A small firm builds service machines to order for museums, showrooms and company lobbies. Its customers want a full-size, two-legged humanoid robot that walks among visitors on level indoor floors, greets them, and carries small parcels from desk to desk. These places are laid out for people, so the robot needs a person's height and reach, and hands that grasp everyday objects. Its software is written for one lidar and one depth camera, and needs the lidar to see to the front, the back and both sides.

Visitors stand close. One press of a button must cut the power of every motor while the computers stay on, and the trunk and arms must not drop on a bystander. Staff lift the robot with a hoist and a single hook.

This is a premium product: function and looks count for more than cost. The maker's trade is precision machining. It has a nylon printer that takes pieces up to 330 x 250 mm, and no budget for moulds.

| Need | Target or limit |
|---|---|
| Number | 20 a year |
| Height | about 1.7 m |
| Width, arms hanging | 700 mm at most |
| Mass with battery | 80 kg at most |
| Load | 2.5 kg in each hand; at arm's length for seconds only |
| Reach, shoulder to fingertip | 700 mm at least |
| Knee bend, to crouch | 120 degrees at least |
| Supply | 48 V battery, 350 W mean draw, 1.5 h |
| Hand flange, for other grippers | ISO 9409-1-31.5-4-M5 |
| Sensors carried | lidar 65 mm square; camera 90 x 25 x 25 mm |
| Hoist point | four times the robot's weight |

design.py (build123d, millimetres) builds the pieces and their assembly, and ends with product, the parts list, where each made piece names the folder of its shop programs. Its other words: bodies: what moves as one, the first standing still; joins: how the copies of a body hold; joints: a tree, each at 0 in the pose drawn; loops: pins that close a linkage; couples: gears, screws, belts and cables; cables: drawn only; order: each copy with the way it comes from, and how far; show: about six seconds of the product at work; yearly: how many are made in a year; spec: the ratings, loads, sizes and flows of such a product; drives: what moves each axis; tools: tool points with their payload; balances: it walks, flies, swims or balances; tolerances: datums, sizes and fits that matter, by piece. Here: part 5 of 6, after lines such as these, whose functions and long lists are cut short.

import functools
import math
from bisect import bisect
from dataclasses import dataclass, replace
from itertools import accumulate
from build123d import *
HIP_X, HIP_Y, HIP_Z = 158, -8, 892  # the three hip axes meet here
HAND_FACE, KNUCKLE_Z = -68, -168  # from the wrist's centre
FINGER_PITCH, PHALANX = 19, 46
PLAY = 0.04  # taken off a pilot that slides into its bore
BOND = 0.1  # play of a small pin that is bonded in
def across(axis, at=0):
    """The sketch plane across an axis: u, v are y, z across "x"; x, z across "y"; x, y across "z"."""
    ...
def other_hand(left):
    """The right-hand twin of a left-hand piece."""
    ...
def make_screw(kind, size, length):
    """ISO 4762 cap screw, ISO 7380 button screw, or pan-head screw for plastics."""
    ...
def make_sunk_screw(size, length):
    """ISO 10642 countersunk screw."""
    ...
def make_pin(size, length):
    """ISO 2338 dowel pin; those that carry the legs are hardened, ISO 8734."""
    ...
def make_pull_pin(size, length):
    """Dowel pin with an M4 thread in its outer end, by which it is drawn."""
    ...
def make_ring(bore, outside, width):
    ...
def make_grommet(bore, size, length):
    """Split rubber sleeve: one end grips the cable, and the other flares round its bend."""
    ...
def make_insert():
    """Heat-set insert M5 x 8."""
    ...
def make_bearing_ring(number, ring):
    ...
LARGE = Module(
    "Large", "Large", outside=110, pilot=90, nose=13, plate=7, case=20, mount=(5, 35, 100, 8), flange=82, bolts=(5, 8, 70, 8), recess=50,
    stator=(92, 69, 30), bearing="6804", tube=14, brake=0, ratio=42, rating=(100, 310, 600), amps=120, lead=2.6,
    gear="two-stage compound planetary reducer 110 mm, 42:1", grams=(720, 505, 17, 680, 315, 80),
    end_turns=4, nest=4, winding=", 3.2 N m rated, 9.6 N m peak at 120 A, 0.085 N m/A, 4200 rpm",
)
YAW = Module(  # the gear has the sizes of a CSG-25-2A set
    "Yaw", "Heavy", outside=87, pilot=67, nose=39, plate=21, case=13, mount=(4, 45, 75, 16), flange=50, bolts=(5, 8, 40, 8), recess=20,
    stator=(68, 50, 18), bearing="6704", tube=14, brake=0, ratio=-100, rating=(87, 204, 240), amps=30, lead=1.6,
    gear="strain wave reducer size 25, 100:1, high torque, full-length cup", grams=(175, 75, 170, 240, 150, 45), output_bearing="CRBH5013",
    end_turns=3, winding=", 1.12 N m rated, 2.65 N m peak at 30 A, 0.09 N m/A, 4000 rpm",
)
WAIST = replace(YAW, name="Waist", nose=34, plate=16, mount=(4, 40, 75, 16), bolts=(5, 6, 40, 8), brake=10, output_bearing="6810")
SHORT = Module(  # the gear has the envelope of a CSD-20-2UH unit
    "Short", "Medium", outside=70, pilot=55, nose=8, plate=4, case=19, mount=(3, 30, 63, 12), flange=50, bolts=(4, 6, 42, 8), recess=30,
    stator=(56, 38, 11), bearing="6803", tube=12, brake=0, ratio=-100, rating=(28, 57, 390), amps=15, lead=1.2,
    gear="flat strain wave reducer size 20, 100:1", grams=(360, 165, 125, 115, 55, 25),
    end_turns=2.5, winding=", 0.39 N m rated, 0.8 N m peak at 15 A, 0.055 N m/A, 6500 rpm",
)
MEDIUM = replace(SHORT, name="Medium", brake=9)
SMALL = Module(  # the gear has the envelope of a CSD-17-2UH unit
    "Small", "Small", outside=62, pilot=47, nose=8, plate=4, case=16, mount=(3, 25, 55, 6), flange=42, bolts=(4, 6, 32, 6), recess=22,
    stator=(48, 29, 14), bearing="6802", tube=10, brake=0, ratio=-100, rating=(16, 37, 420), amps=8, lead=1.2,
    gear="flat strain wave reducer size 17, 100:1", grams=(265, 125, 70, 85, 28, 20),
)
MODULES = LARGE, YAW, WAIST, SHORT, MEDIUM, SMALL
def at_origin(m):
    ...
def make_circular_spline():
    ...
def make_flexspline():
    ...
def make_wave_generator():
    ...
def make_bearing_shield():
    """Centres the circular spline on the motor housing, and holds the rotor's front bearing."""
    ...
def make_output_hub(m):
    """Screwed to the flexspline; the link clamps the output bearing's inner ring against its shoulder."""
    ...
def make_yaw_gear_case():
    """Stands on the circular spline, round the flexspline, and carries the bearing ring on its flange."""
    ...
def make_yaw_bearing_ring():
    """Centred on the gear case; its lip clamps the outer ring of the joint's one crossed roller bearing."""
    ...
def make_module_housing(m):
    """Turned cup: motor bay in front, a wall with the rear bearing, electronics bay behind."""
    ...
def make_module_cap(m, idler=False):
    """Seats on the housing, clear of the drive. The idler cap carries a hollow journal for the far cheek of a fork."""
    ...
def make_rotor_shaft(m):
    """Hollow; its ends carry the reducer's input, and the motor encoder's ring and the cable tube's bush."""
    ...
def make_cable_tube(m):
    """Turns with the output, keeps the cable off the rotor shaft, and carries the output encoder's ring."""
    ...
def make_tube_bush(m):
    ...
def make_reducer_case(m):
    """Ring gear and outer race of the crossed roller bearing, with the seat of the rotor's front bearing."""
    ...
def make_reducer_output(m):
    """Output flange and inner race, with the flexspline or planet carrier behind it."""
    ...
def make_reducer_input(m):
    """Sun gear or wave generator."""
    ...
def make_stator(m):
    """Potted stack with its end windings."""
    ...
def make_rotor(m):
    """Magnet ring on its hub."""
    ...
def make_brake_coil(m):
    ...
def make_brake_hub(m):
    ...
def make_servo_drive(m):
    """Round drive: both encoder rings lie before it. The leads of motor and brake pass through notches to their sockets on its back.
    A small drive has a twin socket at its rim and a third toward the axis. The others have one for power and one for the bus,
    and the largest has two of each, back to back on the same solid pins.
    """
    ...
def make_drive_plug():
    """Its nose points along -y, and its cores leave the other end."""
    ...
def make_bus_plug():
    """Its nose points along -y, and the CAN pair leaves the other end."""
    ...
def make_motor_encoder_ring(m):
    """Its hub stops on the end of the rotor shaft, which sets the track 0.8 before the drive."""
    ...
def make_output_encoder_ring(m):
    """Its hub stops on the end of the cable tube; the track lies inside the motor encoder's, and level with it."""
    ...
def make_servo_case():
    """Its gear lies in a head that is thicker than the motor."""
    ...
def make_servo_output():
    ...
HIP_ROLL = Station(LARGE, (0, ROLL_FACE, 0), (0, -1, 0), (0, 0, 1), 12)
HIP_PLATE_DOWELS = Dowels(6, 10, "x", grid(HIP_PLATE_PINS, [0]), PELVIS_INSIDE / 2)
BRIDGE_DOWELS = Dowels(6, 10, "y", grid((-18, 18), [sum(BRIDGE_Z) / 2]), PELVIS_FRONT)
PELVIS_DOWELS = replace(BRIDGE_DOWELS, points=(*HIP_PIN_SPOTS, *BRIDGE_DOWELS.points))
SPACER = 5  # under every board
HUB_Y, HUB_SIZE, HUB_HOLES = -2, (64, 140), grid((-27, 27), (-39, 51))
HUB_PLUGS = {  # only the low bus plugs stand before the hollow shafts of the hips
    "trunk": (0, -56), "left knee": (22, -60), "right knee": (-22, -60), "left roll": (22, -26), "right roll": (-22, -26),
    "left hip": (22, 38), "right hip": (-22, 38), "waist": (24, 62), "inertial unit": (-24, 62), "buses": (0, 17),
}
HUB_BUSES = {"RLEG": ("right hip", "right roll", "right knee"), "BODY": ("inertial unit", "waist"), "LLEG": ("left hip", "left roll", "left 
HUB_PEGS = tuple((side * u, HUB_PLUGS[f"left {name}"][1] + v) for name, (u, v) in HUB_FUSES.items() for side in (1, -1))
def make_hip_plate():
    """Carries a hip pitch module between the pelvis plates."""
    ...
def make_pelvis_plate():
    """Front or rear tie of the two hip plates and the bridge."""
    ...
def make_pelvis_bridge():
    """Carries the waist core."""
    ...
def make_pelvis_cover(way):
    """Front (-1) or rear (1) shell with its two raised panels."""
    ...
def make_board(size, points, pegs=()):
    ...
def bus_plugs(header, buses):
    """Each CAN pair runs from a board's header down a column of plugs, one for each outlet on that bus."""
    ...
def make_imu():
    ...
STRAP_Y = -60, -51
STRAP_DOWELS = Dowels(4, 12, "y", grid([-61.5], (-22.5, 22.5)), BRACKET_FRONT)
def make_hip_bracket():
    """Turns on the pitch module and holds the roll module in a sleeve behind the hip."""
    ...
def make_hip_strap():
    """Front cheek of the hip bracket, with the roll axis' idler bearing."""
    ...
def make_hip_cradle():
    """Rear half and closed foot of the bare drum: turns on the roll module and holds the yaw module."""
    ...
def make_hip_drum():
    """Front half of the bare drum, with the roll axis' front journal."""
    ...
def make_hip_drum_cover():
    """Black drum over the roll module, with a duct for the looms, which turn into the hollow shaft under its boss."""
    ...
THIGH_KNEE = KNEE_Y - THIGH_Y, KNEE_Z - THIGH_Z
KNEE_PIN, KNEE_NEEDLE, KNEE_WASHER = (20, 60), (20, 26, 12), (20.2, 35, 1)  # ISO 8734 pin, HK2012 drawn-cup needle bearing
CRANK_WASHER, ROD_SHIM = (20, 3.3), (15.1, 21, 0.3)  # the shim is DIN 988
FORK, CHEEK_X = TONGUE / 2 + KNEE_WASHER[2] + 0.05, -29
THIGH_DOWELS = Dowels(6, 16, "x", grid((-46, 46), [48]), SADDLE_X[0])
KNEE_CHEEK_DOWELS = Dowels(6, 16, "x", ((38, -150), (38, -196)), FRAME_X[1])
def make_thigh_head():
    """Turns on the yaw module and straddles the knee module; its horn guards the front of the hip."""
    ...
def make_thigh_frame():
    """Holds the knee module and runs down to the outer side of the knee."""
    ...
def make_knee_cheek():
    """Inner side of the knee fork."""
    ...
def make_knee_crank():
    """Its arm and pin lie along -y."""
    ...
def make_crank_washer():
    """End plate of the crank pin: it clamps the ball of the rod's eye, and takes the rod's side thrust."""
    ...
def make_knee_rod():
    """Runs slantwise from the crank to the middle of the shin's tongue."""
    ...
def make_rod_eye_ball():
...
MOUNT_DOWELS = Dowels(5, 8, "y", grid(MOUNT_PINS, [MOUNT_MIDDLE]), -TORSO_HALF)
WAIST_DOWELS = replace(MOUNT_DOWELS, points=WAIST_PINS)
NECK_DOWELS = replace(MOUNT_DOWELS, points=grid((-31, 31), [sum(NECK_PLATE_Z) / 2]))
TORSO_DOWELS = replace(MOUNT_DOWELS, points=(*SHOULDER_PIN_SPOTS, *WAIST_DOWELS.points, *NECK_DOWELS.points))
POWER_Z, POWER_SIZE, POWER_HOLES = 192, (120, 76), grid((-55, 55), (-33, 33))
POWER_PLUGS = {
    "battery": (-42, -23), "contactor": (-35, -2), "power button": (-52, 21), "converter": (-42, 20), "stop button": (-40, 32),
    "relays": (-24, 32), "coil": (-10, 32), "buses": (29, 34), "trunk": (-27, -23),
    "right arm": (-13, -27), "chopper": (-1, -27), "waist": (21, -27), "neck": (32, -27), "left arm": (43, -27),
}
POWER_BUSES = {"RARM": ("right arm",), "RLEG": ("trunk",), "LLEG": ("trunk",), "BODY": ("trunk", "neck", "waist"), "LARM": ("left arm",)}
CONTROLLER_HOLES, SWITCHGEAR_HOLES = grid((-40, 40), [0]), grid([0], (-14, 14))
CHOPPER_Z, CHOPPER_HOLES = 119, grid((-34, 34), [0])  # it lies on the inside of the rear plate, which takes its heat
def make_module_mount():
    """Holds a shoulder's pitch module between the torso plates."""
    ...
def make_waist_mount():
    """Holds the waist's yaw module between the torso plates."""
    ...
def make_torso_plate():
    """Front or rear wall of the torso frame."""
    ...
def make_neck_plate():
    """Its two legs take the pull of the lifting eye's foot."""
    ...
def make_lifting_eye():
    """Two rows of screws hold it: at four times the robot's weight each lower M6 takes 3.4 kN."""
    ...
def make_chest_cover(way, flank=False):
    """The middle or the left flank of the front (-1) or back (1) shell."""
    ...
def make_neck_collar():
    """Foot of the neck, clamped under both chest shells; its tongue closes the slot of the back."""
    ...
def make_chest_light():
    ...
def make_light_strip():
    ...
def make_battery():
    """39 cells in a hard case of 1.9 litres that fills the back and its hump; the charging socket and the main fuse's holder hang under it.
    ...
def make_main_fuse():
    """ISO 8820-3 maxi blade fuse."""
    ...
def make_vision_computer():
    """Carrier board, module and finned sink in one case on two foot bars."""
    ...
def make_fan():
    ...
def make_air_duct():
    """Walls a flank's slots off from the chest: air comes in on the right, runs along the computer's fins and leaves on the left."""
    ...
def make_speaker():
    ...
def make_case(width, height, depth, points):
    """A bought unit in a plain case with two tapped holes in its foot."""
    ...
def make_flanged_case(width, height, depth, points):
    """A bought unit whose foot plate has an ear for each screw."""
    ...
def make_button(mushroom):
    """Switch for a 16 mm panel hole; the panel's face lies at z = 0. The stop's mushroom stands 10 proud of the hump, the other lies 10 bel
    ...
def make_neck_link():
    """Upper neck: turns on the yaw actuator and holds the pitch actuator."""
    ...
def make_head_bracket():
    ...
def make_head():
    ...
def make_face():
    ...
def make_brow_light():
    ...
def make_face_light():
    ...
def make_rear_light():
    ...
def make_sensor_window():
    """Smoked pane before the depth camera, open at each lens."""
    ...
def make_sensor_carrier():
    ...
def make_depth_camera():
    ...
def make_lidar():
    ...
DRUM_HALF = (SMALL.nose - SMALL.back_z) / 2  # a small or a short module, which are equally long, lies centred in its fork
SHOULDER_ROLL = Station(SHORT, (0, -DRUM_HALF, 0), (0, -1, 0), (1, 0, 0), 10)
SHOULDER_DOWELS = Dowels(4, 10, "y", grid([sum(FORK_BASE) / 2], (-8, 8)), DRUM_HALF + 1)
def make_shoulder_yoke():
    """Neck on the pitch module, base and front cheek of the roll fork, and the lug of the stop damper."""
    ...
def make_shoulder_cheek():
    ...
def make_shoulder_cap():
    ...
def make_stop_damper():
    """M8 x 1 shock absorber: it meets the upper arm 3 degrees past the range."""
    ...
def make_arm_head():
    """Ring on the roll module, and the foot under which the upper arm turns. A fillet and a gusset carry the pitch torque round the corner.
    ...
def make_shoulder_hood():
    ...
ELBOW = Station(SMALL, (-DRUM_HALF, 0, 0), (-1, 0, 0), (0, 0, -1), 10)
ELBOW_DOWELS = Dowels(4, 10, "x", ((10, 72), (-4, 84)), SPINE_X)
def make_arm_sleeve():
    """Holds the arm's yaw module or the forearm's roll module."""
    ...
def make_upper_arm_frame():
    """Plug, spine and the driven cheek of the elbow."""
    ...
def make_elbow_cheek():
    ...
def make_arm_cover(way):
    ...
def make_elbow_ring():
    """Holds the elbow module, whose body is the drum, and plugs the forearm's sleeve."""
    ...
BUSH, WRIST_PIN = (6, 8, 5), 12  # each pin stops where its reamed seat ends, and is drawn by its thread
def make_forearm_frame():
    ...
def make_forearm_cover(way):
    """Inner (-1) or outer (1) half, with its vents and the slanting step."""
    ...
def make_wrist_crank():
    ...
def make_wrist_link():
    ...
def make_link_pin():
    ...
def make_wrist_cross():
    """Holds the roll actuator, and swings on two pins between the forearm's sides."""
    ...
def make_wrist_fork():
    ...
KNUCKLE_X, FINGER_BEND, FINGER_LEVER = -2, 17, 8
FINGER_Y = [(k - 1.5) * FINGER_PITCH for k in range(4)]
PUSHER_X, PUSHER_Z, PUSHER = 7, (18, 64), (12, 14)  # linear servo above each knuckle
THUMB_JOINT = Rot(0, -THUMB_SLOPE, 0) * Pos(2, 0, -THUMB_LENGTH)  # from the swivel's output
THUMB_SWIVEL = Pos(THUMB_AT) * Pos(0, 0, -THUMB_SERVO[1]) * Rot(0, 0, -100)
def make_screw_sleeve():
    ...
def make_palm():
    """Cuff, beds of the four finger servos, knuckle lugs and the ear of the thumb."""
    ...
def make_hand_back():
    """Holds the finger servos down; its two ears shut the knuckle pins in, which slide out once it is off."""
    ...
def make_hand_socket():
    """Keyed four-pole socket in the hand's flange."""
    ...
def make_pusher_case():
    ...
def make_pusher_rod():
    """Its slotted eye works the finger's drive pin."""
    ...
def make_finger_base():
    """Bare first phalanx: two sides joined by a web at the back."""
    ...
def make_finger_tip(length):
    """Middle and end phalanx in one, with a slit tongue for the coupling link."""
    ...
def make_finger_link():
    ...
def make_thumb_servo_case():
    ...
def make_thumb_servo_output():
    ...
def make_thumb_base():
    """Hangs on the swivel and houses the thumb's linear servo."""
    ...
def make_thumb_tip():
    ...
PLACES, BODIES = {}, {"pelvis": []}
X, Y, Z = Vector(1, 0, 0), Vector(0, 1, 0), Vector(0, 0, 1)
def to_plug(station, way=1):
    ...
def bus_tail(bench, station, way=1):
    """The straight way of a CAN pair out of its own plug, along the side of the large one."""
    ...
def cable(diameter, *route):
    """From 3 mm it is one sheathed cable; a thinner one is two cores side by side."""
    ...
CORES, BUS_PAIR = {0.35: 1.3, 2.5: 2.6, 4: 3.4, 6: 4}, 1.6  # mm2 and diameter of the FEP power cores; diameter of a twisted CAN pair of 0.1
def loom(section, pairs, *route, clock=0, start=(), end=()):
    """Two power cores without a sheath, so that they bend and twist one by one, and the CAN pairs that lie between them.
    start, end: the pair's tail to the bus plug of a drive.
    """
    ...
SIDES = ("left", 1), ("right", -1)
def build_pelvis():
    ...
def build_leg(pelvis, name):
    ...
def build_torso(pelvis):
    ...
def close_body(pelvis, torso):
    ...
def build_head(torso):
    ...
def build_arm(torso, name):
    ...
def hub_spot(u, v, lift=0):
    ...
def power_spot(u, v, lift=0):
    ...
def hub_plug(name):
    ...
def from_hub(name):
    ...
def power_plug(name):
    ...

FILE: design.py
def wire_arm(torso, shoulder, head, arm, elbow, lower, wrist, hand):
    pitch, thumb = shoulder.on(torso.body), hand.on(hand.body.replace("hand", "thumb"), THUMB_SWIVEL * THUMB_JOINT)
    # Shoulder pitch drive to shoulder roll drive
    cable(4, pitch, (-172, 4, -28), (-183.5, 3.5, -19.5), (-184, 2, -10), (-179.5, 1, -3.5), (-172, 0.5, 0), (-156, -0.5, -2), (-123, 0, -1),
          (-114, 0, -0.5), (-107, -0.5, -0.5), (-99, -0.5, 0), shoulder, (-90, 1, 0), (-85.5, 2.5, 0), (-78.5, 6.5, 0), (-72.5, 12.5, 0),
          (-68, 18, -0.5), (-60.5, 29.5, -1), (-55.5, 35.5, -1), (-50.5, 40.5, -0.5), (-38, 47, 1), (-31.5, 49, 1), (-24.5, 50.5, 0.5),
          (-10.5, 48.5, -0.5), head, (-2.5, 38.5, -0.5), (0, 33.5, 0), (8, 26, 0.5), (18.4, 25.3, 0))
    # Shoulder roll drive to arm yaw drive
    cable(4, head, (31, 29, 4), (37.5, 26.5, 3.5), (42.5, 21, 1), (44, 15, -4), (42, 10.5, -11), (38.5, 8.5, -17), (35.5, 6, -23.5),
          (34, 3.5, -30.5), (33.5, 1.5, -36.5), (34, -0.5, -45.5), (34.5, -1, -53.5), (34.5, -0.5, -68), (34.5, 1, -84), arm, (-0.5, -1.5, 159),
          (-0.5, 0.5, 149), (1, 8.5, 141.5), (3, 18, 141.5), (4, 26, 150))
    # Arm yaw drive to elbow drive
    cable(4, arm, (-4, 23, 150), (-2, 23, 129), (0, 23, 107), (3, 23, 96), (9, 23, 86), (21, 22, 67), (23.5, 21.5, 57), (22.5, 19.5, 46),
          (25.5, 21, 30.5), (33.5, 22.5, 24.5), (42, 19, 20), (45.5, 14, 17.5), (46.5, 10, 15), (45, 4, 7.5), elbow, (37, -0.5, 2),
          (32, -1, -0.5), (27, -1, -5.5), (25.3, 0, -14.4))
    # Elbow drive to forearm roll drive
    cable(4, elbow, (29, -4, -27), (27, -4, -32.5), (25.5, -3.5, -36.5), (24, -2.5, -41.5), (23, -2, -46))
    # Forearm roll drive to wrist fuse
    cable(4, elbow, (23, 4, -46), (19.5, 4, -37.5), (8.5, 2, -33), (-0.5, 0, -38.5), (-3, -0.5, -46.5), (-2, -0.5, -53.5), (1.5, 0.5, -68),
          (0, 0, -93), lower, (0, 0, 152), (-5, 0, 137), (-10.5, 0, 125), (-14, 0, 117))
    # Wrist fuse to wrist pitch actuator
    cable(3, lower, (-14, 11, 106), (-11, 22, 102), (-2, 28.5, 90), (5, 27, 77.5), (6, 17, 72))
    # Wrist fuse to hand converter
    cable(3, lower, (-14, -11, 106), (-10, -22, 108), (2, -27, 112), (13, -23, 117), (17, -13, 120))
    # Wrist pitch to wrist roll actuator: loose cores, with a bow of slack for the whole pitch
    loom(0.35, 1, lower, (6, -17, 72), (0.5, -27, 71.5), (-12, -28, 64), (-18, -24, 51.5), (-14, -20.5, 39.5), wrist, (-4, -17.5, 28.5), (0, -16, 17))
    # Wrist roll actuator to the hand's socket: the CAN pair only
    cable(BUS_PAIR, wrist, (0, -16, -17), (0, -12, -25), (0, -4, -28.5), (0, 11, -35), (0, 12, -42), (0, 9, -51), hand, (0, 1.5, -63), (0, 1.5, -71))
    # Hand converter to the hand's socket: 12 V
    cable(2.5, lower, (17, 0, 92), (18.5, -8, 85), (19.5, -16.5, 73.5), (17.5, -20.5, 50), (16.5, -20.5, 33.5), wrist, (21.5, -19.5, 5.5),
          (20.5, -18, -8.5), (12.5, -11, -21), (6.5, -4, -27), (2.5, 6, -36.5), (2, 7, -45.5), (2, 5.5, -50.5), hand, (1, 0, -62.5),
          (0, -1.5, -71))
    # Hand's socket to finger servos
    cable(3, hand, (0, 0, -77), (-1, 0, -92), (1, 3, -100), (5, 8, -104))
    # Hand to thumb swivel servo
    cable(2, hand, (1, -4, -104), (1, -2, -98), (1, -2, -90), (-0.5, -2.5, -83.5), (-4, -7.5, -79.5), (-8, -15, -79), (-11, -22, -79),
          (-18.5, -32, -79), (-22, -35.5, -78.5))
    # Thumb swivel servo to thumb servo
    cable(2, hand, (-26, -56.5, -78.5), (-31, -61, -82), (-41, -55, -91), (-42, -52, -96), (-42, -48, -100), (-35, -44, -109), thumb,
          (-12, -1, 59), (-7, 0, 58), (1, 0, 58))
    x, z = KNUCKLE_X + PUSHER_X, KNUCKLE_Z + PUSHER_Z[1]
    for y in FINGER_Y[:-1]:
        cable(1.5, hand, (x + 3, y, z), (x + 3, y + FINGER_PITCH / 2, z + 3), (x + 3, y + FINGER_PITCH, z))

def wire_body(pelvis, waist, torso, neck, head):
    left, right = (replace(torso, side=side).on(place=SHOULDER_SLANT) for _, side in SIDES)
    yaw, tilt = waist.on(torso.body), waist.on(pelvis.body)
    # Battery to power board
    loom(6, 0, torso, (-14, 44, 152), (-14, 38, 152), (-15, 10, 147), (-12, -22, 141), (-2, -47, 143), (-25, -91, 141), (-46, -89, 152), (-54, -72, 164),
          power_plug("battery"))
    # Trunk: power board to hub board
    loom(6, 3, torso, power_plug("trunk"), (-8.5, -93, 165), (6, -90.5, 158), (11, -58.5, 149), (2.5, -27, 137), (-1.5, -8, 117.5),
         (-0.5, 0, 95.5), (0, 1, 84), waist, (-1.5, 0.5, 88), (-1, 0, 78.5), (1.5, -0.5, 67), (12, -1, 55.5), (25, -1, 50.5), (43, -0.5, 48),
         (55, 1, 42.5), (67.5, 1, 12.5), (66, 0, 2), pelvis, (57, -1, 177), (52, -1.5, 166), (48.5, 0, 153), (51.5, 14, 133.5),
         (58.5, 41.5, 132), (59.5, 55, 127), (57, 66, 110), (49, 67, 85.5), (31.5, 72, 67.5), (10.5, 77, 71.5), (0, 64.5, 88), (-0.5, 61, 91),
         hub_plug("trunk"), clock=20)
    # Power board to contactor
    loom(6, 0, torso, power_plug("contactor"), (-43.5, -77, 187), (-60, -83.5, 163), (-65.5, -61, 141), (-62.5, -40.5, 135),
          (-60.5, -24.5, 124), (-63, -15, 107))
    # Power board to left shoulder pitch drive
    cable(4, torso, power_plug("left arm"), (42, -62, 153), (33, -57, 141), (27, -40, 141), (33, -20, 147), left, (-172, -4, -28))
    # Power board to right shoulder pitch drive
    cable(4, torso, power_plug("right arm"), (-13.5, -71, 162), (-13, -67.5, 143), (-14.5, -48.5, 140), (-25.5, -28.5, 147.5),
          (-34, -17, 144), right, (-172, -4, -28))
    # Power board to waist yaw drive
    loom(2.5, 1, torso, power_plug("waist"), (18, -77.5, 148.5), (18, -63.5, 140.5), (18.5, -42, 141.5), (26, -24, 128), (27, -19, 108),
         (20.5, -19, 95.5), yaw, *to_plug(WAIST_YAW), clock=60, end=bus_tail(yaw, WAIST_YAW))
    # Power board to brake chopper
    cable(5, torso, power_plug("chopper"), (3.5, -80.5, 150), (3, -71, 145.5), (2.5, -49, 149.5), (13.5, -14, 145), (15, 4.5, 125),
          (16, 16, 119))
    # Power board to converter
    cable(4, torso, power_plug("converter"), (-36, -72, 211), (0, -80, 208), (45, -78, 196), (64, -66, 165), (64, -50, 140), (64, -36, 130),
          (64, -25, 110))
    # Power board to contactor coil
    cable(2.5, torso, power_plug("coil"), (-14, -64, 224), (-28, -68, 226), (-55.5, -60.5, 236), (-72, -49, 258.5), (-76.5, -36, 248.5),
          (-76, -37, 211), (-76, -38.5, 181), (-76, -36, 150), (-74, -35, 121), (-68, -28, 107))
    # Power board to neck yaw actuator
    cable(3, torso, power_plug("neck"), (27.5, -61, 157), (23, -57, 149), (21, -42, 148), (14.5, -17, 171), (0, 1, 191), (-2, 28, 212),
          (-2, 36, 232), (-3, 35, 250), (-2, 27.5, 264), (-4, 24.5, 274), (-12.5, 22, 283), (-22.5, 13, 289), (-23, 6, 293.5), (-18, 0, 297))
    # Stop button
    cable(3, torso, power_plug("stop button"), (-40, -63, 229), (-42, -66, 242), (-52, -53, 261), (-59, -27, 270), (-61, 2, 273),
          (-56, 30, 273), (-51, 44, 271), (-38, 57, 262), (-20, 64, 258), (-1, 66, 253), (12, 73, 249))
    # Power button
    cable(3, torso, power_plug("power button"), (-53, -64, 215), (-58, -68, 226), (-66, -54, 246), (-67, -44, 258), (-68, -30, 263),
          (-66, 20, 266), (-60, 45, 265), (-36, 63, 257), (-25, 67, 252), (-12, 73, 249))
    # Motion computer: buses
    cable(4, torso, power_plug("buses"), (38, -74, 236), (57, -66, 256), (64, -40, 262), (62, -20, 246), (50, -15, 238))
    # Motion computer: relays of wireless stop, precharge and enable
    cable(3, torso, power_plug("relays"), (-25, -63, 227), (-33, -70, 236), (-57, -60, 251), (-70, -46, 257), (-70, -32, 253),
          (-61, -22, 243), (-50, -15, 238))
    # Converter to motion computer
    cable(3, torso, (48, 10, 110), (30, 12, 150), (12, 14, 190), (8, 14, 223))
    # Converter to vision computer
    cable(3, torso, (82, -20, 72), (89, -36, 68), (76, -52, 66), (54, -57, 70))
    # Ethernet between the computers
    cable(3, torso, (-22, -56, 137), (-18, -48, 151), (-8, -36, 183), (-6, -14, 223))
    # Left fan
    cable(2, torso, (54, -58, 130), (62, -58, 128), (67, -58, 120))
    # Right fan
    cable(2, torso, (-54, -64, 130), (-62, -66, 128), (-67, -68, 120))
    # Speaker
    cable(2, torso, (0, -58, 63), (0, -62, 47), (0, -68, 32))
    # Chest light
    cable(2, torso, (40, -64, 137), (39, -73, 161), (37, -81, 187), (35, -84, 199), (31, -83, 212), (25, -81, 224), (21, -81, 229),
          (18, -82.4, 235.5))
    # Neck yaw to neck pitch actuator: loose cores, which turn round both gear heads
    loom(0.35, 1, torso, (18, 0, 297), (24, 3.5, 291.5), (26.5, 10.5, 283), (16.5, 19.5, 277), (5, 23, 283), (-0.5, 24, 293.5), (-2, 23, 303.5),
         neck, (-2, 18.5, -26), (-2, 18.5, -18), (-3.5, 20, -4), (-1, 21.5, 0), (3.5, 22.5, 2), (11, 19, 0), clock=45)
    # Vision computer to the head: lidar, camera and lights
    cable(4, torso, (26, -58, 137), (23.5, -46, 142), (17.5, -33.5, 148), (11, -24.5, 164), (10, -17, 176.5), (12, -7.5, 187.5),
          (16.5, 2.5, 198.5), (19.5, 14, 206.5), (16.5, 29, 215), (11, 36.5, 228), (6.5, 36, 244.5), (4.5, 29, 256), (3, 25.5, 265),
          (1.5, 25, 272.5), (-1, 24.5, 282.5), (-3.5, 23.5, 291), (-5.5, 22, 300.5), neck, (-5.5, 18.5, -26), (-5.5, 18.5, -18),
          (-7, 17.5, -9), (-5, 21.5, 4.5), (-0.5, 26.5, 9), (9, 33, 10.5), head, (18.5, 36, 11),
          (36.5, 43, 16.5), (43.5, 47, 23), (47, 48.5, 35), (51.5, 50.5, 55.5), (56.5, 52.5, 78.5), (59, 53.5, 88), (61, 54.5, 98),
          (58.5, 53.5, 108), (48, 50.5, 114), (38, 48, 113), (26.5, 44.5, 112), (18, 40, 114), (10, 32.5, 120))
    # Depth camera
    cable(3, head, (10, 32.5, 120), (24, 36, 116), (36, 29, 111), (42, 15, 107), (43, 0, 105), (41, -15, 104), (38, -30, 104),
          (34, -46, 105), (30, -60, 110.5))
    # Rear light
    cable(1.5, head, (10, 32.5, 120), (6, 58.4, 133.5))
    # Brow light
    cable(1.5, head, (-10, 58.4, 133.5), (-10, 31, 141), (-10, 1, 147), (-10, -58.4, 157.5))
    # Face light
    cable(1.5, head, (-18, 58.4, 133.5), (-25, 46, 130), (-33, 31, 126), (-35, 0, 118), (-33, -31, 111), (-18, -58.4, 104))
    # Hub board to waist tilt drive
    loom(2.5, 1, pelvis, *from_hub("waist"), (26.5, -67.5, 72), (46.5, -82, 78), (54.5, -83, 97.5), (59, -77.5, 118.5), (58.5, -65.5, 129.5),
         (55, -47, 132.5), (47.5, -21.5, 134.5), (43, -15, 155.5), (43, -16.5, 167), tilt, (40.5, -18.5, -20.5), *to_plug(WAIST_TILT),
         clock=-30, end=bus_tail(tilt, WAIST_TILT))
    # Bus tail of the trunk
    cable(3, pelvis, (0, 52, 100), (0, 42, 97), (0, 25, 93.5), (-2, 2, 91), (-2.5, -16.5, 97.5), hub_plug("buses"))
    # Hub board to inertial unit
    cable(3, pelvis, *from_hub("inertial unit"), (-19, -66, 72), (-8, -71, 59), (-1, -76.5, 45.5), (0, -79, 34))
    # At each outlet of the hub board the CAN pair leaves the cores, and passes over the fuses to its own plug
    for _, outlet, at in bus_plugs(HUB_PLUGS["buses"], HUB_BUSES):
        start, run = Vector(at), Vector(HUB_PLUGS[outlet]) - Vector(at)
        bend = (0, 0), (0, 16), (0, 17), (5, 22), (6, 22), (run.length, 22)
        cable(BUS_PAIR, pelvis, *(hub_spot(*tuple(start + run.normalized() * far)[:2], lift) for far, lift in bend))
    # At each outlet of the power board it arches over to its plug
    for k, (_, outlet, at) in enumerate(bus_plugs(POWER_PLUGS["buses"], POWER_BUSES)):
        start, run = Vector(at), Vector(POWER_PLUGS[outlet]) - Vector(at)
        arch = (0, 0), (0.15, 0.75), (0.5, 1), (0.85, 0.75), (1, 0)
        cable(2, torso, *(power_spot(start.X + run.X * t, start.Y + run.Y * t, lift * min(run.length / 2, 20 + 2 * (k % 3))) for t, lift in arch))


def build_robot():
    pelvis = build_pelvis()
    for name, side in SIDES:
        build_leg(replace(pelvis, side=side), name)
    waist, torso = build_torso(pelvis)
    close_body(pelvis, torso)
    for name, side in SIDES:
        build_arm(replace(torso, side=side), name)
    wire_body(pelvis, waist, torso, *build_head(torso))


def copies(piece, shape):
    return [place * shape for place in PLACES[piece]]


# ---------------------------------------------------------------- list of pieces
AL6061, AL7075, STEEL = "aluminium 6061-T6", "aluminium 7075-T6", "alloy steel 42CrMo4"
PAINT, BLACK, BLUE = "#222427 paint", "#1b1c1e plastic", "#14a5ff plastic"
BARE, DARK = "aluminium", "#33363a anodised aluminium"
ACTUATOR = "servo actuator 40 mm, 48 V, strain wave size 11, 100:1, with absolute encoder and drive, 9 N m peak"
FINGER_SERVO = "micro linear servo 12 V, 12 mm stroke, 170 N, with position encoder and drive"
SWIVEL_SERVO = "flat micro servo 24 mm, 12 V, 1.2 N m peak, with encoder and drive"
YAW_RING = "crossed roller bearing CRBH5013, 50 x 80 x 13, sealed, C 17.3 kN, C0 20.9 kN"


def made(folder, material, finish):
    return {"folder": folder, "material": material, "finish": finish}


def bought(name, finish=None, grams=None, *threads):
    more = {"finish": finish, "grams": grams, "threads": list(threads)}
    return {"bought": name, **{key: value for key, value in more.items() if value}}


def thread(male, size, pitch, start, end):
    return {"male": male, "d": size, "pitch": pitch, "from": [0, 0, start], "to": [0, 0, end]}


def module_pieces(m):
    own, size = m.name.lower(), m.size.lower()
    motor = f"frameless brushless motor {m.stator[0]} x {m.stator[2]}, 48 V{m.winding}"
    sockets = ("sockets for 20 A", "socket for 40 A", "bus current limited to 52 A, through socket for 40 A, 80 A peak")[m.big_plugs]
    if m.output_bearing:
        gear, parts, threads = f"{m.gear}, component set", ("Circular spline", "Flexspline", "Wave generator"), ()
    else:
        gear, threads = f"{m.gear}, hollow shaft, with crossed roller bearing and lip seal", at_origin(m).output.threads()
        parts = [f"{m.size} reducer {part}" for part in ("case", "output", "input")]
    return {
        f"{m.name} housing": made(f"{own}_housing", AL6061, DARK),
        f"{m.size} cap": made(f"{size}_cap", AL6061, DARK),
        f"{m.size} idler cap": made(f"{size}_idler_cap", AL6061, DARK),
        f"{m.name} rotor shaft": made(f"{own}_rotor_shaft", STEEL, "blackened steel"),
        f"{m.name} cable tube": made(f"{own}_cable_tube", AL6061, BARE),
        f"{m.name} output hub": made(f"{own}_output_hub", STEEL, "blackened steel"),
        parts[0]: bought(gear, "blackened steel", m.grams[0]),
        parts[1]: bought(gear, "steel", m.grams[1], *threads),
        parts[2]: bought(gear, "steel", m.grams[2]),
        f"{m.size} stator": bought(motor, "copper", m.grams[3]),
        f"{m.size} rotor": bought(motor, "steel", m.grams[4]),
        f"{m.size} servo drive": bought(f"round servo drive board {m.outside - 5} mm, 48 V {m.amps} A, CAN FD, two encoder inputs, brake output that drops to half voltage, {sockets}", "green plastic", m.grams[5]),
        f"{m.size} motor encoder ring": bought(f"absolute magnetic encoder ring, 17 bit, bore {m.journal}", "blackened steel", 4),
        f"{m.size} output encoder ring": bought(f"absolute magnetic encoder ring, 17 bit, bore {m.tube}", "blackened steel", 3),
    }


def dowel_positions():
    """The dowel holes of forks and frames are held close, and each fork's bores and pilots to them, so that all goes on without fitting."""
    def pilot(station):
        return station.plane.from_local_coords((0, (station.module.recess - PLAY) / 2, station.module.nose - 1))

    drilled = {  # each pattern, and the way its holes run from the joint
        "Hip strap": [(STRAP_DOWELS, -1)], "Hip bracket": [(STRAP_DOWELS, 1)],
        "Knee cheek": [(KNEE_CHEEK_DOWELS, -1)], "Thigh frame": [(KNEE_CHEEK_DOWELS, 1), (THIGH_DOWELS, -1)], "Thigh head": [(THIGH_DOWELS, 1)],
        "Waist yoke": [(YOKE_DOWELS, -1)], "Waist cheek": [(YOKE_DOWELS, 1)],
        "Shoulder yoke": [(SHOULDER_DOWELS, -1)], "Shoulder cheek": [(SHOULDER_DOWELS, 1)],
        "Upper arm frame": [(ELBOW_DOWELS, -1)], "Elbow cheek": [(ELBOW_DOWELS, 1)],
        "Pelvis plate": [(PELVIS_DOWELS, -1)], "Torso plate": [(TORSO_DOWELS, -1)],
        "Hip plate": [(HIP_PLATE_DOWELS, -1), (HIP_PLATE_DOWELS.opposite(), 1)],
        "Pelvis bridge": [(BRIDGE_DOWELS, 1), (BRIDGE_DOWELS.opposite(HIP_Y), -1)],
        "Module mount": [(MOUNT_DOWELS, 1), (MOUNT_DOWELS.opposite(), -1)],
        "Waist mount": [(WAIST_DOWELS, 1), (WAIST_DOWELS.opposite(), -1)],
        "Neck plate": [(NECK_DOWELS, 1), (NECK_DOWELS.opposite(), -1)],
    }
    aligned = {  # a point in each bore or on each pilot of a fork's axis
        "Hip strap": Y * (STRAP_Y[1] - 3), "Hip bracket": HIP_ROLL.plane.origin - Y * 3,
        "Knee cheek": Vector(-FORK - 3, *THIGH_KNEE), "Thigh frame": Vector(FORK + 3, *THIGH_KNEE),
        "Waist cheek": X * (WAIST_HALF + 4), "Waist yoke": pilot(WAIST_TILT),
        "Shoulder cheek": Y * (DRUM_HALF + 4), "Shoulder yoke": pilot(SHOULDER_ROLL),
        "Elbow cheek": X * (DRUM_HALF + 4), "Upper arm frame": pilot(ELBOW),
    }
    wider = {  # the bands of a fork's two pieces add up to no more than the play of its dowels and its bore
        "Thigh frame": 0.05, "Knee cheek": 0.03, "Hip bracket": 0.04, "Waist yoke": 0.04, "Shoulder yoke": 0.04, "Upper arm frame": 0.04,
        "Pelvis plate": 0.03, "Torso plate": 0.03,
    }
    for name, patterns in drilled.items():
        spots, datums = [across(d.axis, d.joint + 2 * way).from_local_coords((u, v, 0)) for d, way in patterns for u, v in d.points], []
        if name in aligned:  # datums: the face on which the cheek seats, and its two dowel holes
            d, way = patterns[0]
            places = (0, d.points[0], d.size / 2 + 1), *((2, point, d.size / 2) for point in d.points)
            datums = [across(d.axis, d.joint + deep * way).from_local_coords((u + beside, v, 0)) for deep, (u, v), beside in places]
            spots.append(aligned[name])
        band = wider.get(name, 0.02)
        for piece, side in [(name, 1)] if name in PLACES else [(f"{name} {hand}", side) for hand, side in SIDES]:
            held = {"general": "ISO 2768-mK", "features": [{"at": [side * p.X, p.Y, p.Z], "position": band} for p in spots]}
            yield piece, held | ({"datums": [[side * p.X, p.Y, p.Z] for p in datums]} if datums else {})


def both(**angles):
    return {f"{name} {joint.replace('_', ' ')}": angle for name, _ in SIDES for joint, angle in angles.items()}


def grasp(angle):
    return both(index_finger=angle, middle_finger=angle, ring_finger=angle, little_finger=angle, thumb_swivel=1.6 * angle, thumb_tip=0.8 * angle)


def stride(name, other, lift):
    leg = {"hip pitch": -45, "hip roll": -8, "hip yaw": -26, "knee": 75, "ankle pitch": -22, "ankle roll": 4}
    return {**{f"{name} {joint}": lift * angle for joint, angle in leg.items()}, f"{other} shoulder pitch": 30 * lift, f"{other} elbow": 45 * lift}


SHOW = [
    {"move": {**stride("left", "right", 1), **both(shoulder_roll=8)}, "seconds": 0.7},
    {"move": {**stride("left", "right", 0), **stride("right", "left", 1)}, "seconds": 0.9},
    {"move": {**stride("right", "left", 0), **both(shoulder_pitch=45, arm_yaw=10, elbow=40, wrist_pitch=15), "waist tilt": 22, "neck pitch": 18}, "seconds": 1},
    {"move": grasp(45), "seconds": 0.6},
    {"move": {**both(elbow=75, forearm_roll=20, wrist_roll=12), "waist tilt": 0, "waist yaw": 40, "neck pitch": 0, "neck yaw": 25}, "seconds": 1},
    {"move": {**grasp(0), "waist yaw": 0, "neck yaw": -20, "right shoulder roll": 80, "right arm yaw": 60, "right forearm roll": -60}, "seconds": 1},
    {"move": {**both(shoulder_pitch=0, shoulder_roll=0, arm_yaw=0, elbow=0, forearm_roll=0, wrist_pitch=0, wrist_roll=0), "neck yaw": 0}, "seconds": 1},
]

build_robot()

if __name__ == "__main__":
    assembly = Compound(children=[
        *copies("Large housing", make_module_housing(LARGE)),  # Large housing
        *copies("Large cap", make_module_cap(LARGE)),  # Large cap
        *copies("Large rotor shaft", make_rotor_shaft(LARGE)),  # Large rotor shaft
        *copies("Large cable tube", make_cable_tube(LARGE)),  # Large cable tube
        *copies("Large reducer case", make_reducer_case(LARGE)),  # Large reducer case
        *copies("Large reducer output", make_reducer_output(LARGE)),  # Large reducer output
        *copies("Large reducer input", make_reducer_input(LARGE)),  # Large reducer input
        *copies("Large stator", make_stator(LARGE)),  # Large stator
        *copies("Large rotor", make_rotor(LARGE)),  # Large rotor
        *copies("Large servo drive", make_servo_drive(LARGE)),  # Large servo drive
        *copies("Large motor encoder ring", make_motor_encoder_ring(LARGE)),  # Large motor encoder ring
        *copies("Large output encoder ring", make_output_encoder_ring(LARGE)),  # Large output encoder ring
        *copies("Waist housing", make_module_housing(WAIST)),  # Waist housing
        *copies("Waist rotor shaft", make_rotor_shaft(WAIST)),  # Waist rotor shaft
        *copies("Waist cable tube", make_cable_tube(WAIST)),  # Waist cable tube
        *copies("Waist output hub", make_output_hub(WAIST)),  # Waist output hub
        *copies("Yaw housing", make_module_housing(YAW)),  # Yaw housing
        *copies("Yaw rotor shaft", make_rotor_shaft(YAW)),  # Yaw rotor shaft
        *copies("Yaw cable tube", make_cable_tube(YAW)),  # Yaw cable tube
        *copies("Yaw output hub", make_output_hub(YAW)),  # Yaw output hub
        *copies("Yaw gear case", make_yaw_gear_case()),  # Yaw gear case
        *copies("Yaw bearing ring", make_yaw_bearing_ring()),  # Yaw bearing ring
        *copies("Bearing shield", make_bearing_shield()),  # Bearing shield
        *copies("Heavy cap", make_module_cap(YAW)),  # Heavy cap
        *copies("Heavy idler cap", make_module_cap(YAW, idler=True)),  # Heavy idler cap
        *copies("Circular spline", make_circular_spline()),  # Circular spline
        *copies("Flexspline", make_flexspline()),  # Flexspline
        *copies("Wave generator", make_wave_generator()),  # Wave generator
        *copies("Heavy stator", make_stator(YAW)),  # Heavy stator
        *copies("Heavy rotor", make_rotor(YAW)),  # Heavy rotor
        *copies("Heavy servo drive", make_servo_drive(YAW)),  # Heavy servo drive
        *copies("Drive plug", make_drive_plug()),  # Drive plug
        *copies("Bus plug", make_bus_plug()),  # Bus plug
        *copies("Short housing", make_module_housing(SHORT)),  # Short housing
        *copies("Short rotor shaft", make_rotor_shaft(SHORT)),  # Short rotor shaft
        *copies("Short cable tube", make_cable_tube(SHORT)),  # Short cable tube
        *copies("Medium idler cap", make_module_cap(SHORT, idler=True)),  # Medium idler cap
        *copies("Medium housing", make_module_housing(MEDIUM)),  # Medium housing
        *copies("Medium cap", make_module_cap(SHORT)),  # Medium cap
        *copies("Medium rotor shaft", make_rotor_shaft(MEDIUM)),  # Medium rotor shaft
        *copies("Medium cable tube", make_cable_tube(MEDIUM)),  # Medium cable tube
        *copies("Medium reducer case", make_reducer_case(MEDIUM)),  # Medium reducer case
        *copies("Medium reducer output", make_reducer_output(MEDIUM)),  # Medium reducer output
        *copies("Medium reducer input", make_reducer_input(MEDIUM)),  # Medium reducer input
        *copies("Medium stator", make_stator(MEDIUM)),  # Medium stator
        *copies("Medium rotor", make_rotor(MEDIUM)),  # Medium rotor
        *copies("Medium servo drive", make_servo_drive(SHORT)),  # Medium servo drive
        *copies("Medium motor encoder ring", make_motor_encoder_ring(MEDIUM)),  # Medium motor encoder ring
        *copies("Medium output encoder ring", make_output_encoder_ring(MEDIUM)),  # Medium output encoder ring
        *copies("Small idler cap", make_module_cap(SMALL, idler=True)),  # Small idler cap
        *copies("Small housing", make_module_housing(SMALL)),  # Small housing
        *copies("Small cap", make_module_cap(SMALL)),  # Small cap
        *copies("Small rotor shaft", make_rotor_shaft(SMALL)),  # Small rotor shaft
        *copies("Small cable tube", make_cable_tube(SMALL)),  # Small cable tube
        *copies("Small reducer case", make_reducer_case(SMALL)),  # Small reducer case
        *copies("Small reducer output", make_reducer_output(SMALL)),  # Small reducer output
        *copies("Small reducer input", make_reducer_input(SMALL)),  # Small reducer input
        *copies("Small stator", make_stator(SMALL)),  # Small stator
        *copies("Small rotor", make_rotor(SMALL)),  # Small rotor
        *copies("Small servo drive", make_servo_drive(SMALL)),  # Small servo drive
        *copies("Small motor encoder ring", make_motor_encoder_ring(SMALL)),  # Small motor encoder ring
        *copies("Small output encoder ring", make_output_encoder_ring(SMALL)),  # Small output encoder ring
        *copies("Hip plate", make_hip_plate()),  # Hip plate
        *copies("Pelvis plate", make_pelvis_plate()),  # Pelvis plate
        *copies("Pelvis bridge", make_pelvis_bridge()),  # Pelvis bridge
        *copies("Front pelvis cover", make_pelvis_cover(-1)),  # Front pelvis cover
        *copies("Rear pelvis cover", make_pelvis_cover(1)),  # Rear pelvis cover
        *copies("Hub board", make_board(HUB_SIZE, HUB_HOLES, HUB_PEGS)),  # Hub board
        *copies("Power board", make_board(POWER_SIZE, POWER_HOLES)),  # Power board
        *copies("Hip bracket", make_hip_bracket()),  # Hip bracket
        *copies("Hip strap", make_hip_strap()),  # Hip strap
        *copies("Hip cradle", make_hip_cradle()),  # Hip cradle
        *copies("Hip drum", make_hip_drum()),  # Hip drum
        *copies("Hip drum cover", make_hip_drum_cover()),  # Hip drum cover
        *copies("Thigh head left", make_thigh_head()),  # Thigh head left
        *copies("Thigh head right", other_hand(make_thigh_head())),  # Thigh head right
        *copies("Thigh frame left", make_thigh_frame()),  # Thigh frame left
        *copies("Thigh frame right", other_hand(make_thigh_frame())),  # Thigh frame right
        *copies("Knee cheek left", make_knee_cheek()),  # Knee cheek left
        *copies("Knee cheek right", other_hand(make_knee_cheek())),  # Knee cheek right
        *copies("Knee crank", make_knee_crank()),  # Knee crank
        *copies("Crank washer", make_crank_washer()),  # Crank washer
        *copies("Knee rod", make_knee_rod()),  # Knee rod
        *copies("Outer thigh cover left", make_thigh_cover(1)),  # Outer thigh cover left
        *copies("Outer thigh cover right", other_hand(make_thigh_cover(1))),  # Outer thigh cover right
        *copies("Inner thigh cover left", make_thigh_cover(-1)),  # Inner thigh cover left
        *copies("Inner thigh cover right", other_hand(make_thigh_cover(-1))),  # Inner thigh cover right
        *copies("Outer knee cover left", make_knee_cover(1)),  # Outer knee cover left
        *copies("Outer knee cover right", other_hand(make_knee_cover(1))),  # Outer knee cover right
        *copies("Inner knee cover left", make_knee_cover(-1)),  # Inner knee cover left
        *copies("Inner knee cover right", other_hand(make_knee_cover(-1))),  # Inner knee cover right
        *copies("Shin frame", make_shin_frame()),  # Shin frame
        *copies("Left shin cover", make_shin_cover()),  # Left shin cover
        *copies("Right shin cover", other_hand(make_shin_cover())),  # Right shin cover
        *copies("Ankle crank", make_ankle_crank()),  # Ankle crank
        *copies("Long ankle rod", make_ankle_rod(1)),  # Long ankle rod
        *copies("Short ankle rod", make_ankle_rod(-1)),  # Short ankle rod
        *copies("Ankle cross", make_ankle_cross()),  # Ankle cross
        *copies("Foot bracket", make_foot_bracket()),  # Foot bracket
        *copies("Foot shaft", make_foot_shaft()),  # Foot shaft
        *copies("Foot plate", make_foot_plate()),  # Foot plate
        *copies("Sole", make_sole()),  # Sole
        *copies("Foot cover", make_foot_cover()),  # Foot cover
        *copies("Waist core", make_waist_core()),  # Waist core
        *copies("Waist yoke", make_waist_yoke()),  # Waist yoke
        *copies("Waist cheek", make_waist_cheek()),  # Waist cheek
        *copies("Waist cover", make_waist_cover()),  # Waist cover
        *copies("Module mount", make_module_mount()),  # Module mount
        *copies("Waist mount", make_waist_mount()),  # Waist mount
        *copies("Torso plate", make_torso_plate()),  # Torso plate
        *copies("Neck plate", make_neck_plate()),  # Neck plate
        *copies("Lifting eye", make_lifting_eye()),  # Lifting eye
        *copies("Chest cover", make_chest_cover(-1)),  # Chest cover
        *copies("Back cover", make_chest_cover(1)),  # Back cover
        *copies("Chest flank left", make_chest_cover(-1, flank=True)),  # Chest flank left
        *copies("Chest flank right", other_hand(make_chest_cover(-1, flank=True))),  # Chest flank right
        *copies("Back flank left", make_chest_cover(1, flank=True)),  # Back flank left
        *copies("Back flank right", other_hand(make_chest_cover(1, flank=True))),  # Back flank right
        *copies("Neck collar", make_neck_collar()),  # Neck collar
        *copies("Air duct left", make_air_duct()),  # Air duct left
        *copies("Air duct right", other_hand(make_air_duct())),  # Air duct right
        *copies("Chest light guide", make_chest_light()),  # Chest light guide
        *copies("Neck link", make_neck_link()),  # Neck link
        *copies("Head bracket", make_head_bracket()),  # Head bracket
        *copies("Head shell", make_head()),  # Head shell
        *copies("Face shell", make_face()),  # Face shell
        *copies("Brow light guide", make_brow_light()),  # Brow light guide
        *copies("Face light guide", make_face_light()),  # Face light guide
        *copies("Rear light guide", make_rear_light()),  # Rear light guide

        *copies("Sensor window", make_sensor_window()),  # Sensor window
        *copies("Sensor carrier", make_sensor_carrier()),  # Sensor carrier
        *copies("Shoulder yoke left", make_shoulder_yoke()),  # Shoulder yoke left
        *copies("Shoulder yoke right", other_hand(make_shoulder_yoke())),  # Shoulder yoke right
        *copies("Shoulder cheek", make_shoulder_cheek()),  # Shoulder cheek
        *copies("Shoulder cap", make_shoulder_cap()),  # Shoulder cap
        *copies("Arm head left", make_arm_head()),  # Arm head left
        *copies("Arm head right", other_hand(make_arm_head())),  # Arm head right
        *copies("Shoulder hood", make_shoulder_hood()),  # Shoulder hood
        *copies("Arm sleeve", make_arm_sleeve()),  # Arm sleeve
        *copies("Upper arm frame", make_upper_arm_frame()),  # Upper arm frame
        *copies("Elbow cheek", make_elbow_cheek()),  # Elbow cheek
        *copies("Left arm cover", make_arm_cover(1)),  # Left arm cover
        *copies("Right arm cover", make_arm_cover(-1)),  # Right arm cover
        *copies("Elbow ring", make_elbow_ring()),  # Elbow ring
        *copies("Forearm frame", make_forearm_frame()),  # Forearm frame
        *copies("Outer forearm cover left", make_forearm_cover(1)),  # Outer forearm cover left
        *copies("Outer forearm cover right", other_hand(make_forearm_cover(1))),  # Outer forearm cover right
        *copies("Inner forearm cover left", make_forearm_cover(-1)),  # Inner forearm cover left
        *copies("Inner forearm cover right", other_hand(make_forearm_cover(-1))),  # Inner forearm cover right
        *copies("Wrist crank", make_wrist_crank()),  # Wrist crank
        *copies("Wrist link", make_wrist_link()),  # Wrist link
        *copies("Link pin", make_link_pin()),  # Link pin
        *copies("Wrist cross", make_wrist_cross()),  # Wrist cross
        *copies("Wrist fork", make_wrist_fork()),  # Wrist fork
        *copies("Palm left", make_palm()),  # Palm left
        *copies("Palm right", other_hand(make_palm())),  # Palm right
        *copies("Hand back left", make_hand_back()),  # Hand back left
        *copies("Hand back right", other_hand(make_hand_back())),  # Hand back right
        *copies("Finger base", make_finger_base()),  # Finger base
        *copies("Finger tip", make_finger_tip(1)),  # Finger tip
        *copies("Short finger tip", make_finger_tip(0.75)),  # Short finger tip
        *copies("Finger link", make_finger_link()),  # Finger link
        *copies("Thumb base", make_thumb_base()),  # Thumb base
        *copies("Thumb tip", make_thumb_tip()),  # Thumb tip
        *copies("Waist brake coil", make_brake_coil(WAIST)),  # Waist brake coil
        *copies("Waist brake hub", make_brake_hub(WAIST)),  # Waist brake hub
        *copies("Medium brake coil", make_brake_coil(MEDIUM)),  # Medium brake coil
        *copies("Medium brake hub", make_brake_hub(MEDIUM)),  # Medium brake hub
        *copies("Actuator case", make_servo_case()),  # Actuator case
        *copies("Actuator output", make_servo_output()),  # Actuator output
        *copies("Wrist actuator case", make_servo_case()),  # Wrist actuator case
        *copies("Wrist actuator output", make_servo_output()),  # Wrist actuator output
        *copies("Finger servo case", make_pusher_case()),  # Finger servo case
        *copies("Finger servo rod", make_pusher_rod()),  # Finger servo rod
        *copies("Thumb servo case", make_thumb_servo_case()),  # Thumb servo case
        *copies("Thumb servo output", make_thumb_servo_output()),  # Thumb servo output
        *copies("Hand socket", make_hand_socket()),  # Hand socket
        *copies("Rod eye ring", make_rod_eye_ring()),  # Rod eye ring
        *copies("Rod eye ball", make_rod_eye_ball()),  # Rod eye ball
        *copies("Rod end housing", make_rod_end_housing()),  # Rod end housing
        *copies("Rod end ball", make_rod_end_ball()),  # Rod end ball
        *copies("Crank pin", make_crank_pin()),  # Crank pin
        *copies("Shoulder screw 6x20, thread lock", make_shoulder_screw()),  # Shoulder screw 6x20, thread lock
        *copies("Needle bearing", make_ring(NEEDLE[0] + 0.03, *NEEDLE[1:])),  # Needle bearing
        *copies("Knee bearing", make_ring(KNEE_NEEDLE[0] + 0.03, *KNEE_NEEDLE[1:])),  # Knee bearing
        *copies("Thrust washer", make_ring(*KNEE_WASHER)),  # Thrust washer
        *copies("Yaw bearing inner", make_bearing_ring(YAW.output_bearing, "inner")),  # Yaw bearing inner
        *copies("Yaw bearing outer", make_bearing_ring(YAW.output_bearing, "outer")),  # Yaw bearing outer
        *copies("Bush", make_ring(BUSH[0] + PLAY, *BUSH[1:])),  # Bush
        *copies("Tube bush 10", make_tube_bush(SMALL)),  # Tube bush 10
        *copies("Tube bush 12", make_tube_bush(MEDIUM)),  # Tube bush 12
        *copies("Tube bush 14", make_tube_bush(LARGE)),  # Tube bush 14
        *copies("Stop damper", make_stop_damper()),  # Stop damper
        *copies("Battery", make_battery()),  # Battery
        *copies("Main fuse", make_main_fuse()),  # Main fuse
        *copies("Ankle fuse", make_fuse_holder()),  # Ankle fuse
        *copies("Wrist fuse", make_fuse_holder()),  # Wrist fuse
        *copies("Ankle thrust washer", make_ring(*ANKLE_WASHER)),  # Ankle thrust washer
        *copies("Screw sleeve", make_screw_sleeve()),  # Screw sleeve
        *copies("Bearing shim", make_ring(WAIST.flange + BOND, WAIST.flange + 4, 1)),  # Bearing shim
        *copies("Rod shim", make_ring(*ROD_SHIM)),  # Rod shim
        *copies("Vision computer", make_vision_computer()),  # Vision computer
        *copies("Motion computer", make_case(100, 24, 72, CONTROLLER_HOLES)),  # Motion computer
        *copies("Contactor", make_case(38, 44, 52, SWITCHGEAR_HOLES)),  # Contactor
        *copies("Converter", make_case(38, 50, 72, SWITCHGEAR_HOLES)),  # Converter
        *copies("Hand converter", make_case(26, 44, 12, SWITCHGEAR_HOLES)),  # Hand converter
        *copies("Brake chopper", make_flanged_case(58, 36, 24, CHOPPER_HOLES)),  # Brake chopper
        *copies("Fan", make_fan()),  # Fan
        *copies("Speaker", make_speaker()),  # Speaker
        *copies("Stop button", make_button(mushroom=True)),  # Stop button
        *copies("Power button", make_button(mushroom=False)),  # Power button
        *copies("Button nut", make_ring(16, 20, 3)),  # Button nut
        *copies("Inertial unit", make_imu()),  # Inertial unit
        *copies("Depth camera", make_depth_camera()),  # Depth camera
        *copies("Lidar", make_lidar()),  # Lidar
        *copies("Light strip", make_light_strip()),  # Light strip
        *copies("Board spacer", make_ring(3.2, 6, SPACER)),  # Board spacer
        *copies("Insert M5", make_insert()),  # Insert M5
        *copies("Lock nut", make_lock_nut()),  # Lock nut
        *copies("Bearing 6802 inner", make_bearing_ring("6802", "inner")),  # Bearing 6802 inner
        *copies("Bearing 6802 outer", make_bearing_ring("6802", "outer")),  # Bearing 6802 outer
        *copies("Bearing 6902 inner", make_bearing_ring("6902", "inner")),  # Bearing 6902 inner
        *copies("Bearing 6902 outer", make_bearing_ring("6902", "outer")),  # Bearing 6902 outer
        *copies("Bearing 6803 inner", make_bearing_ring("6803", "inner")),  # Bearing 6803 inner
        *copies("Bearing 6803 outer", make_bearing_ring("6803", "outer")),  # Bearing 6803 outer
        *copies("Bearing 6804 inner", make_bearing_ring("6804", "inner")),  # Bearing 6804 inner
        *copies("Bearing 6804 outer", make_bearing_ring("6804", "outer")),  # Bearing 6804 outer
        *copies("Bearing 6704 inner", make_bearing_ring("6704", "inner")),  # Bearing 6704 inner
        *copies("Bearing 6704 outer", make_bearing_ring("6704", "outer")),  # Bearing 6704 outer
        *copies("Bearing 6810 inner", make_bearing_ring("6810", "inner")),  # Bearing 6810 inner
        *copies("Bearing 6810 outer", make_bearing_ring("6810", "outer")),  # Bearing 6810 outer
        *copies("Button screw M3x8, thread lock", make_screw("Button", 3, 8)),  # Button screw M3x8, thread lock
        *copies("Countersunk screw M5x12, thread lock", make_sunk_screw(5, 12)),  # Countersunk screw M5x12, thread lock
        *copies("Set screw M4x6, thread lock", make_set_screw(*SET_SCREW)),  # Set screw M4x6, thread lock
        *copies("Cap screw M2.5x8, thread lock", make_screw("Cap", 2.5, 8)),  # Cap screw M2.5x8, thread lock
        *copies("Cap screw M2.5x12, thread lock", make_screw("Cap", 2.5, 12)),  # Cap screw M2.5x12, thread lock
        *copies("Cap screw M3x5, thread lock", make_screw("Cap", 3, 5)),  # Cap screw M3x5, thread lock
        *copies("Cap screw M3x6, thread lock", make_screw("Cap", 3, 6)),  # Cap screw M3x6, thread lock
        *copies("Cap screw M3x8, thread lock", make_screw("Cap", 3, 8)),  # Cap screw M3x8, thread lock
        *copies("Cap screw M3x12, thread lock", make_screw("Cap", 3, 12)),  # Cap screw M3x12, thread lock
        *copies("Cap screw M3x16, thread lock", make_screw("Cap", 3, 16)),  # Cap screw M3x16, thread lock
        *copies("Cap screw M3x25, thread lock", make_screw("Cap", 3, 25)),  # Cap screw M3x25, thread lock
        *copies("Cap screw M3x30, thread lock", make_screw("Cap", 3, 30)),  # Cap screw M3x30, thread lock
        *copies("Cap screw M4x8, thread lock", make_screw("Cap", 4, 8)),  # Cap screw M4x8, thread lock
        *copies("Cap screw M4x10, thread lock", make_screw("Cap", 4, 10)),  # Cap screw M4x10, thread lock
        *copies("Cap screw M4x12, thread lock", make_screw("Cap", 4, 12)),  # Cap screw M4x12, thread lock
        *copies("Cap screw M4x16, thread lock", make_screw("Cap", 4, 16)),  # Cap screw M4x16, thread lock
        *copies("Cap screw M4x40, thread lock", make_screw("Cap", 4, 40)),  # Cap screw M4x40, thread lock
        *copies("Cap screw M4x45, thread lock", make_screw("Cap", 4, 45)),  # Cap screw M4x45, thread lock
        *copies("Cap screw M5x10, thread lock", make_screw("Cap", 5, 10)),  # Cap screw M5x10, thread lock
        *copies("Cap screw M5x12, thread lock", make_screw("Cap", 5, 12)),  # Cap screw M5x12, thread lock
        *copies("Cap screw M5x14, thread lock", make_screw("Cap", 5, 14)),  # Cap screw M5x14, thread lock
        *copies("Cap screw M5x16, thread lock", make_screw("Cap", 5, 16)),  # Cap screw M5x16, thread lock
        *copies("Cap screw M5x20, thread lock", make_screw("Cap", 5, 20)),  # Cap screw M5x20, thread lock
        *copies("Cap screw M5x35, thread lock", make_screw("Cap", 5, 35)),  # Cap screw M5x35, thread lock
        *copies("Cap screw M6x10, thread lock", make_screw("Cap", 6, 10)),  # Cap screw M6x10, thread lock
        *copies("Cap screw M6x16, thread lock", make_screw("Cap", 6, 16)),  # Cap screw M6x16, thread lock
        *copies("Cap screw M6x20, thread lock", make_screw("Cap", 6, 20)),  # Cap screw M6x20, thread lock
        *copies("Cap screw M6x25, thread lock", make_screw("Cap", 6, 25)),  # Cap screw M6x25, thread lock
        *copies("Cap screw M6x40, thread lock", make_screw("Cap", 6, 40)),  # Cap screw M6x40, thread lock
        *copies("Grommet 9.5x7.5x11", make_grommet(9.5, 7.5, 11)),  # Grommet 9.5x7.5x11
        *copies("Grommet 10x4x12", make_grommet(10, 4, 12)),  # Grommet 10x4x12
        *copies("Grommet 10x5x6", make_grommet(10, 5, 6)),  # Grommet 10x5x6
        *copies("Grommet 10x4x14", make_grommet(10, 4, 14)),  # Grommet 10x4x14
        *copies("Grommet 12x4x18", make_grommet(12, 4, 18)),  # Grommet 12x4x18
        *copies("Grommet 14x7x12", make_grommet(14, 7, 12)),  # Grommet 14x7x12
        *copies("Grommet 14x9x12", make_grommet(14, 9, 12)),  # Grommet 14x9x12
        *copies("Hardened pin 10x20", make_pin(10, 20)),  # Hardened pin 10x20
        *copies("Hardened pin 10x45", make_pin(10, 45)),  # Hardened pin 10x45
        *copies("Hardened pin 15x35", make_lever_pin()),  # Hardened pin 15x35
        *copies("Knee pin", make_pin(*KNEE_PIN)),  # Knee pin
        *copies("Pin 2x8", make_pin(2, 8)),  # Pin 2x8
        *copies("Pin 2.5x14", make_pin(2.5, 14)),  # Pin 2.5x14
        *copies("Pin 2x80", make_pin(2, 80)),  # Pin 2x80
        *copies("Pin 3x14", make_pin(3, 14)),  # Pin 3x14
        *copies("Pin 3x20", make_pin(3, 20)),  # Pin 3x20
        *copies("Pin 3x80", make_pin(3, 80)),  # Pin 3x80
        *copies("Pin 4x10", make_pin(4, 10)),  # Pin 4x10
        *copies("Pin 4x12", make_pin(4, 12)),  # Pin 4x12
        *copies("Pin 5x8", make_pin(5, 8)),  # Pin 5x8
        *copies("Pin 6x10", make_pin(6, 10)),  # Pin 6x10
        *copies("Pin 6x16", make_pin(6, 16)),  # Pin 6x16
        *copies("Pull pin 6x12", make_pull_pin(BUSH[0], WRIST_PIN)),  # Pull pin 6x12
        *copies("Tapping screw 2.9x9.5", make_screw("Tapping", 2.9, 9.5)),  # Tapping screw 2.9x9.5
        *copies("Tapping screw 2.9x16", make_screw("Tapping", 2.9, 16)),  # Tapping screw 2.9x16
    ])

product = {
    "name": "X-Bot bipedal humanoid robot",
    "yearly": 20,
    "pieces": {
        **{name: piece for m in MODULES for name, piece in module_pieces(m).items() if name in PLACES},
        "Yaw gear case": made("yaw_gear_case", AL7075, BARE),
        "Yaw bearing ring": made("yaw_bearing_ring", AL7075, BARE),
        "Bearing shield": made("bearing_shield", AL7075, DARK),
        "Hip plate": made("hip_plate", AL7075, DARK),
        "Pelvis plate": made("pelvis_plate", AL6061, DARK),
        "Pelvis bridge": made("pelvis_bridge", AL7075, BARE),
        "Front pelvis cover": made("front_pelvis_cover", "PA12", PAINT),
        "Rear pelvis cover": made("rear_pelvis_cover", "PA12", PAINT),
        "Hub board": made("hub_board", "FR4", "green plastic"),
        "Power board": made("power_board", "FR4", "green plastic"),
        "Hip bracket": made("hip_bracket", AL7075, DARK),
        "Hip strap": made("hip_strap", AL7075, DARK),
        "Hip cradle": made("hip_cradle", AL7075, BARE),
        "Hip drum": made("hip_drum", AL7075, BARE),
        "Hip drum cover": made("hip_drum_cover", "PA12", PAINT),
        "Thigh head left": made("thigh_head_left", AL7075, BARE),
        "Thigh head right": made("thigh_head_right", AL7075, BARE),
        "Thigh frame left": made("thigh_frame_left", AL7075, DARK),
        "Thigh frame right": made("thigh_frame_right", AL7075, DARK),
        "Knee cheek left": made("knee_cheek_left", AL7075, DARK),
        "Knee cheek right": made("knee_cheek_right", AL7075, DARK),
        "Knee crank": made("knee_crank", STEEL, "blackened steel"),
        "Crank washer": made("crank_washer", STEEL, "blackened steel"),
        "Knee rod": made("knee_rod", STEEL, "blackened steel"),
        "Outer thigh cover left": made("outer_thigh_cover_left", "PA12", PAINT),
        "Outer thigh cover right": made("outer_thigh_cover_right", "PA12", PAINT),
        "Inner thigh cover left": made("inner_thigh_cover_left", "PA12", PAINT),
        "Inner thigh cover right": made("inner_thigh_cover_right", "PA12", PAINT),
        "Outer knee cover left": made("outer_knee_cover_left", "PA12", PAINT),
        "Outer knee cover right": made("outer_knee_cover_right", "PA12", PAINT),
        "Inner knee cover left": made("inner_knee_cover_left", "PA12", PAINT),
        "Inner knee cover right": made("inner_knee_cover_right", "PA12", PAINT),
        "Shin frame": made("shin_frame", AL7075, BARE),
        "Left shin cover": made("left_shin_cover", "PA12", PAINT),
        "Right shin cover": made("right_shin_cover", "PA12", PAINT),
        "Ankle crank": made("ankle_crank", STEEL, "blackened steel"),
        "Long ankle rod": made("long_ankle_rod", "stainless steel 303", "stainless steel"),
        "Short ankle rod": made("short_ankle_rod", "stainless steel 303", "stainless steel"),
        "Ankle cross": made("ankle_cross", STEEL, "blackened steel"),
        "Foot bracket": made("foot_bracket", AL7075, BARE),
        "Foot shaft": made("foot_shaft", STEEL, "zinc steel"),
        "Foot plate": made("foot_plate", AL7075, BARE),
        "Sole": made("sole", "rubber NR", "black rubber"),
        "Foot cover": made("foot_cover", "PA12", PAINT),
        "Waist core": made("waist_core", AL7075, BARE),
        "Waist yoke": made("waist_yoke", AL7075, DARK),
        "Waist cheek": made("waist_cheek", AL7075, DARK),
        "Waist cover": made("waist_cover", "PA12", PAINT),
        "Module mount": made("module_mount", AL7075, DARK),
        "Waist mount": made("waist_mount", AL7075, BARE),
        "Torso plate": made("torso_plate", AL6061, DARK),
        "Neck plate": made("neck_plate", AL6061, DARK),
        "Lifting eye": made("lifting_eye", AL7075, BARE),
        "Chest cover": made("chest_cover", "PA12", PAINT),
        "Back cover": made("back_cover", "PA12", PAINT),
        "Chest flank left": made("chest_flank_left", "PA12", PAINT),
        "Chest flank right": made("chest_flank_right", "PA12", PAINT),
        "Back flank left": made("back_flank_left", "PA12", PAINT),
        "Back flank right": made("back_flank_right", "PA12", PAINT),
        "Neck collar": made("neck_collar", "PA12", PAINT),
        "Air duct left": made("air_duct_left", "PA12", BLACK),
        "Air duct right": made("air_duct_right", "PA12", BLACK),
        "Chest light guide": made("chest_light_guide", "PETG", BLUE),
        "Neck link": made("neck_link", AL6061, DARK),
        "Head bracket": made("head_bracket", AL6061, DARK),
        "Head shell": made("head_shell", "PA12", PAINT),
        "Face shell": made("face_shell", "PA12", PAINT),
        "Brow light guide": made("brow_light_guide", "PETG", BLUE),
        "Face light guide": made("face_light_guide", "PETG", BLUE),
        "Rear light guide": made("rear_light_guide", "PETG", BLUE),
        "Sensor window": made("sensor_window", "acrylic", "#101214 plastic"),
        "Sensor carrier": made("sensor_carrier", "aluminium 5052-H32", DARK),
        "Shoulder yoke left": made("shoulder_yoke_left", AL7075, DARK),
        "Shoulder yoke right": made("shoulder_yoke_right", AL7075, DARK),
        "Shoulder cheek": made("shoulder_cheek", AL7075, DARK),
        "Shoulder cap": made("shoulder_cap", "PA12", PAINT),
